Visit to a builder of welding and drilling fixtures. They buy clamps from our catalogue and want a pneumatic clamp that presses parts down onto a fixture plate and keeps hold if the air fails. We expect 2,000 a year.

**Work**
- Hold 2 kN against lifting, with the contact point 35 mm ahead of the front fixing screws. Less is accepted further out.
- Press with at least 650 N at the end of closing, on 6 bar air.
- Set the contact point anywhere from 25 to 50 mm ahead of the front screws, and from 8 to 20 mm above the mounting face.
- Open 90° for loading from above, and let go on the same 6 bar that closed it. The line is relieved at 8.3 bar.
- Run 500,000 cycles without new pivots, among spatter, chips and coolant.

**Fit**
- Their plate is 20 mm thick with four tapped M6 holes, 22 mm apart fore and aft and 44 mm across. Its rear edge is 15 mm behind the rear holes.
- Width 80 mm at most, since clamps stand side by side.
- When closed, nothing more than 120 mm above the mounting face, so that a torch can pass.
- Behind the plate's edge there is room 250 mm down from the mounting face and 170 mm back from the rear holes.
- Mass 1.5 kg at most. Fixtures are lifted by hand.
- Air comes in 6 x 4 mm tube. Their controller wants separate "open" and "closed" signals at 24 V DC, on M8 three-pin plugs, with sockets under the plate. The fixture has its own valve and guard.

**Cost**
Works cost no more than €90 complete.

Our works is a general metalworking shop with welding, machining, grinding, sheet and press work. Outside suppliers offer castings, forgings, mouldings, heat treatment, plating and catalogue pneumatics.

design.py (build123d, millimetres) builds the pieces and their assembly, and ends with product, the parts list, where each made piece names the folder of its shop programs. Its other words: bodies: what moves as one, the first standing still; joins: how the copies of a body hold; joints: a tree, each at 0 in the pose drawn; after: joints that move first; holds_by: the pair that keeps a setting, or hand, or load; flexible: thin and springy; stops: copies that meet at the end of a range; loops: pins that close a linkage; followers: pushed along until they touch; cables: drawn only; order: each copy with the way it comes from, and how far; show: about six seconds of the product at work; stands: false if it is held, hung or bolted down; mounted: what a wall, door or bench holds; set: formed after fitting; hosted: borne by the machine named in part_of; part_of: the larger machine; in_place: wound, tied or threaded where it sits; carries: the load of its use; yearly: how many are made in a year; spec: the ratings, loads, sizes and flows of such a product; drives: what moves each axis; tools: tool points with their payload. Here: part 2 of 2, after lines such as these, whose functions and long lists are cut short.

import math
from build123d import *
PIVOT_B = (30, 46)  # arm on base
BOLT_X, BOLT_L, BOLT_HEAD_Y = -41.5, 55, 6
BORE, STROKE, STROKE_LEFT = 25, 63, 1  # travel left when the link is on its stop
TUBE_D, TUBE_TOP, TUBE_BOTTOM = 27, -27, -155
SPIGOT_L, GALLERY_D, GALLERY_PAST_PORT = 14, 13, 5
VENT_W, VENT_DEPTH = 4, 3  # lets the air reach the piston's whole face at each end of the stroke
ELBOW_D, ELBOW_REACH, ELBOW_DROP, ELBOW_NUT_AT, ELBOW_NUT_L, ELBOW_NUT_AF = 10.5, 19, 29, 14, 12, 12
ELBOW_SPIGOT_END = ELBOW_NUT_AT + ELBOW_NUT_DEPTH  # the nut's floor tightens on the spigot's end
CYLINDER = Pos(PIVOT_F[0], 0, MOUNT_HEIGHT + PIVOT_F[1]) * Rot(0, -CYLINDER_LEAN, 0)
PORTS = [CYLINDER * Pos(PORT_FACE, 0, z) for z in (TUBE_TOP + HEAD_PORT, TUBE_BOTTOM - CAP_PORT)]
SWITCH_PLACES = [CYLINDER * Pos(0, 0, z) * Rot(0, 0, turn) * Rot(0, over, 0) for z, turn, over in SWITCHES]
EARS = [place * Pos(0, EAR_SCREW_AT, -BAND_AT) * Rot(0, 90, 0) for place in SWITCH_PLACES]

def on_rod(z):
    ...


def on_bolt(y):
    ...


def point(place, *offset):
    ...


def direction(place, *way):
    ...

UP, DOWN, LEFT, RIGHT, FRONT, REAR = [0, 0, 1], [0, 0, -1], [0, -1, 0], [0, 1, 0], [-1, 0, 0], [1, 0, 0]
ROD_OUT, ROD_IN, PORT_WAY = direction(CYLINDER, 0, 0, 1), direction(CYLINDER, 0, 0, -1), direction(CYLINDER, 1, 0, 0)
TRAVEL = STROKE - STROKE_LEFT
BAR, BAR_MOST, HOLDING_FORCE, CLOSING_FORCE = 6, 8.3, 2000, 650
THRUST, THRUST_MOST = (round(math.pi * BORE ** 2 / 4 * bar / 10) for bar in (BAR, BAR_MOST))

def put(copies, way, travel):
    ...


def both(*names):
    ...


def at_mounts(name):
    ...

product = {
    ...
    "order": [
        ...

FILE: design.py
        {"group": "base", "steps": [
            {"put": ["Base right-1"]},
            put("Long bush-1", LEFT, 30),
            put("Spacer-1", LEFT, 30),
            put("Base left-1", LEFT, 20)]},  # a jig pin through B clocks the halves
        {"group": "pinned lever", "steps": [
            {"put": ["Lever left-1"]},
            put("Long rivet-1, Long rivet-2", LEFT, 40)]},  # the plate lies on a hollow anvil, and each neck is pressed in up to its head
        {"group": "toggle", "steps": [  # all four bushes are packed with MoS2 grease before their rivets go in
            {"put": ["@bushed arm"]},
            put("@bushed link", UP, 30),
            put("Short rivet-2", LEFT, 30),
            put("@base", DOWN, 30),
            put("Short rivet-1", LEFT, 30),
            put("@pinned lever", LEFT, 40),  # both journals slide through their bushes
            put("Lever right-1", RIGHT, 30)]},  # it seats on the rivets' shoulders, and their tenons are headed over it
        {"group": "air cylinder", "steps": [
            {"put": ["Head-1", "Tube-1", "Cap-1", "Wiper-1", "Rod-1"]},
            put("Lock nut-1", ROD_OUT, 30),
            put("Rod end-1", ROD_OUT, 30)]},
        {"put": ["Cheek right-1"]},
        put("Stay-1, Stay-2", LEFT, 40),
        put("Cheek left-1", LEFT, 40),
        put("@toggle", UP, 50),
        put("Foot rivet-1, Foot rivet-2", UP, 20),  # headed from below and dressed flush
        put(", ".join(at_mounts("Mounting washer")), FRONT, 45),
        put(", ".join(at_mounts("Mounting screw")), UP, 30),
        put(", ".join(at_mounts("Mounting nut")), DOWN, 20),
        put("@air cylinder", PORT_WAY, 60),  # trunnions and rod pin go in with grease
        put("Trunnion-1", LEFT, 20),
        put("Trunnion screw-1", LEFT, 30),  # with thread lock
        put("Trunnion-2", RIGHT, 20),
        put("Trunnion screw-2", RIGHT, 30),  # with thread lock
        put("Rod pin-1", LEFT, 30),
        put("Clip-1", FRONT, 8),  # then the rod is turned by its flats to set the travel left, and locked
        put("Elbow-1, Elbow-2", PORT_WAY, 20),  # with thread sealant
        put("Elbow nut-1, Elbow nut-2", ROD_IN, 20),  # each is tightened down on its spigot's end
        *[step for k, (place, ear) in enumerate(zip(SWITCH_PLACES, EARS), 1) for step in (
            put(f"Switch-{k}, Switch lens-{k}", direction(place, 0, -1, 0), 20),
            {"put": [f"Band-{k}"], "in_place": "opened"},
            put(f"Band screw-{k}", direction(ear, 0, 0, 1), 15),
            put(f"Band nut-{k}", direction(ear, 0, 0, -1), 15))],
        {"group": "spindle", "steps": [
            {"put": ["Pressure bolt-1"]},
            put("Bolt nut-2", UP, 50),
            put("Saddle-2", UP, 50)]},
        put("@spindle", DOWN, 40),
        put("Saddle-1", UP, 30),
        put("Bolt nut-1", UP, 30),
        put("Plug-1, Plug-2", UP, 20),
    ],
    "show": [
        {"move": {"piston": -TRAVEL}, "seconds": 1.4},
        {"move": {"piston": -TRAVEL}, "seconds": 0.4},
        {"move": {"piston": 0}, "seconds": 1.4},
        {"move": {"piston": 0}, "seconds": 0.8},
        {"move": {"piston": -TRAVEL}, "seconds": 1},
        {"move": {"piston": 0}, "seconds": 1},
    ],
    "stands": False,
    # The plugs are not bolted down: they screw into the sockets of the fixture's wiring
    "mounted": [*at_mounts("Mounting screw"), *both("Plug")],
    "part_of": "welding fixture",
    "spec": {
        "grams": 1300,
        "size": [None, None, 300],
        "volts": 24,
        # The bolt is set to 1100 N at most. Work that is too thick stalls the clamp, or is held with up to 1600 N.
        # On greased pivots, at 5.5 bar or more, the pressure that locks the clamp also opens it.
        # The closing force is not given through the swing but at its end: 890 N at 0.4 mm before the bolt's lowest point
        "work": [{"drive": "piston", "by": "fluid", "out": "arm", "travel": 90, "newtons": CLOSING_FORCE * (PIVOT_B[0] - BOLT_X), "rated": THRUST}],
        "flows": [
            {"of": "air", "bar": BAR, "bore": 2.5, "in": point(PORTS[1], ELBOW_REACH, 0, -ELBOW_SPIGOT_END),
             "out": point(on_rod(TUBE_BOTTOM + SPIGOT_L))},
            {"of": "air", "bar": BAR, "bore": 1.2, "in": point(PORTS[0], ELBOW_REACH, 0, -ELBOW_SPIGOT_END),
             "out": point(CYLINDER, (BORE + GALLERY_D) / 4, 0, TUBE_TOP - SPIGOT_L + VENT_DEPTH / 2)}],
        "loads": [{"on": "Pressure bolt-1", "newtons": HOLDING_FORCE, "way": UP, "at": point(on_bolt(BOLT_HEAD_Y))}, {"in": "Tube-1", "bar": BAR_MOST}],
        "mates": [["Head-1", "G1/8"], ["Cap-1", "G1/8"]],  # Rp1/8, which has the same diameter and pitch
    },
}
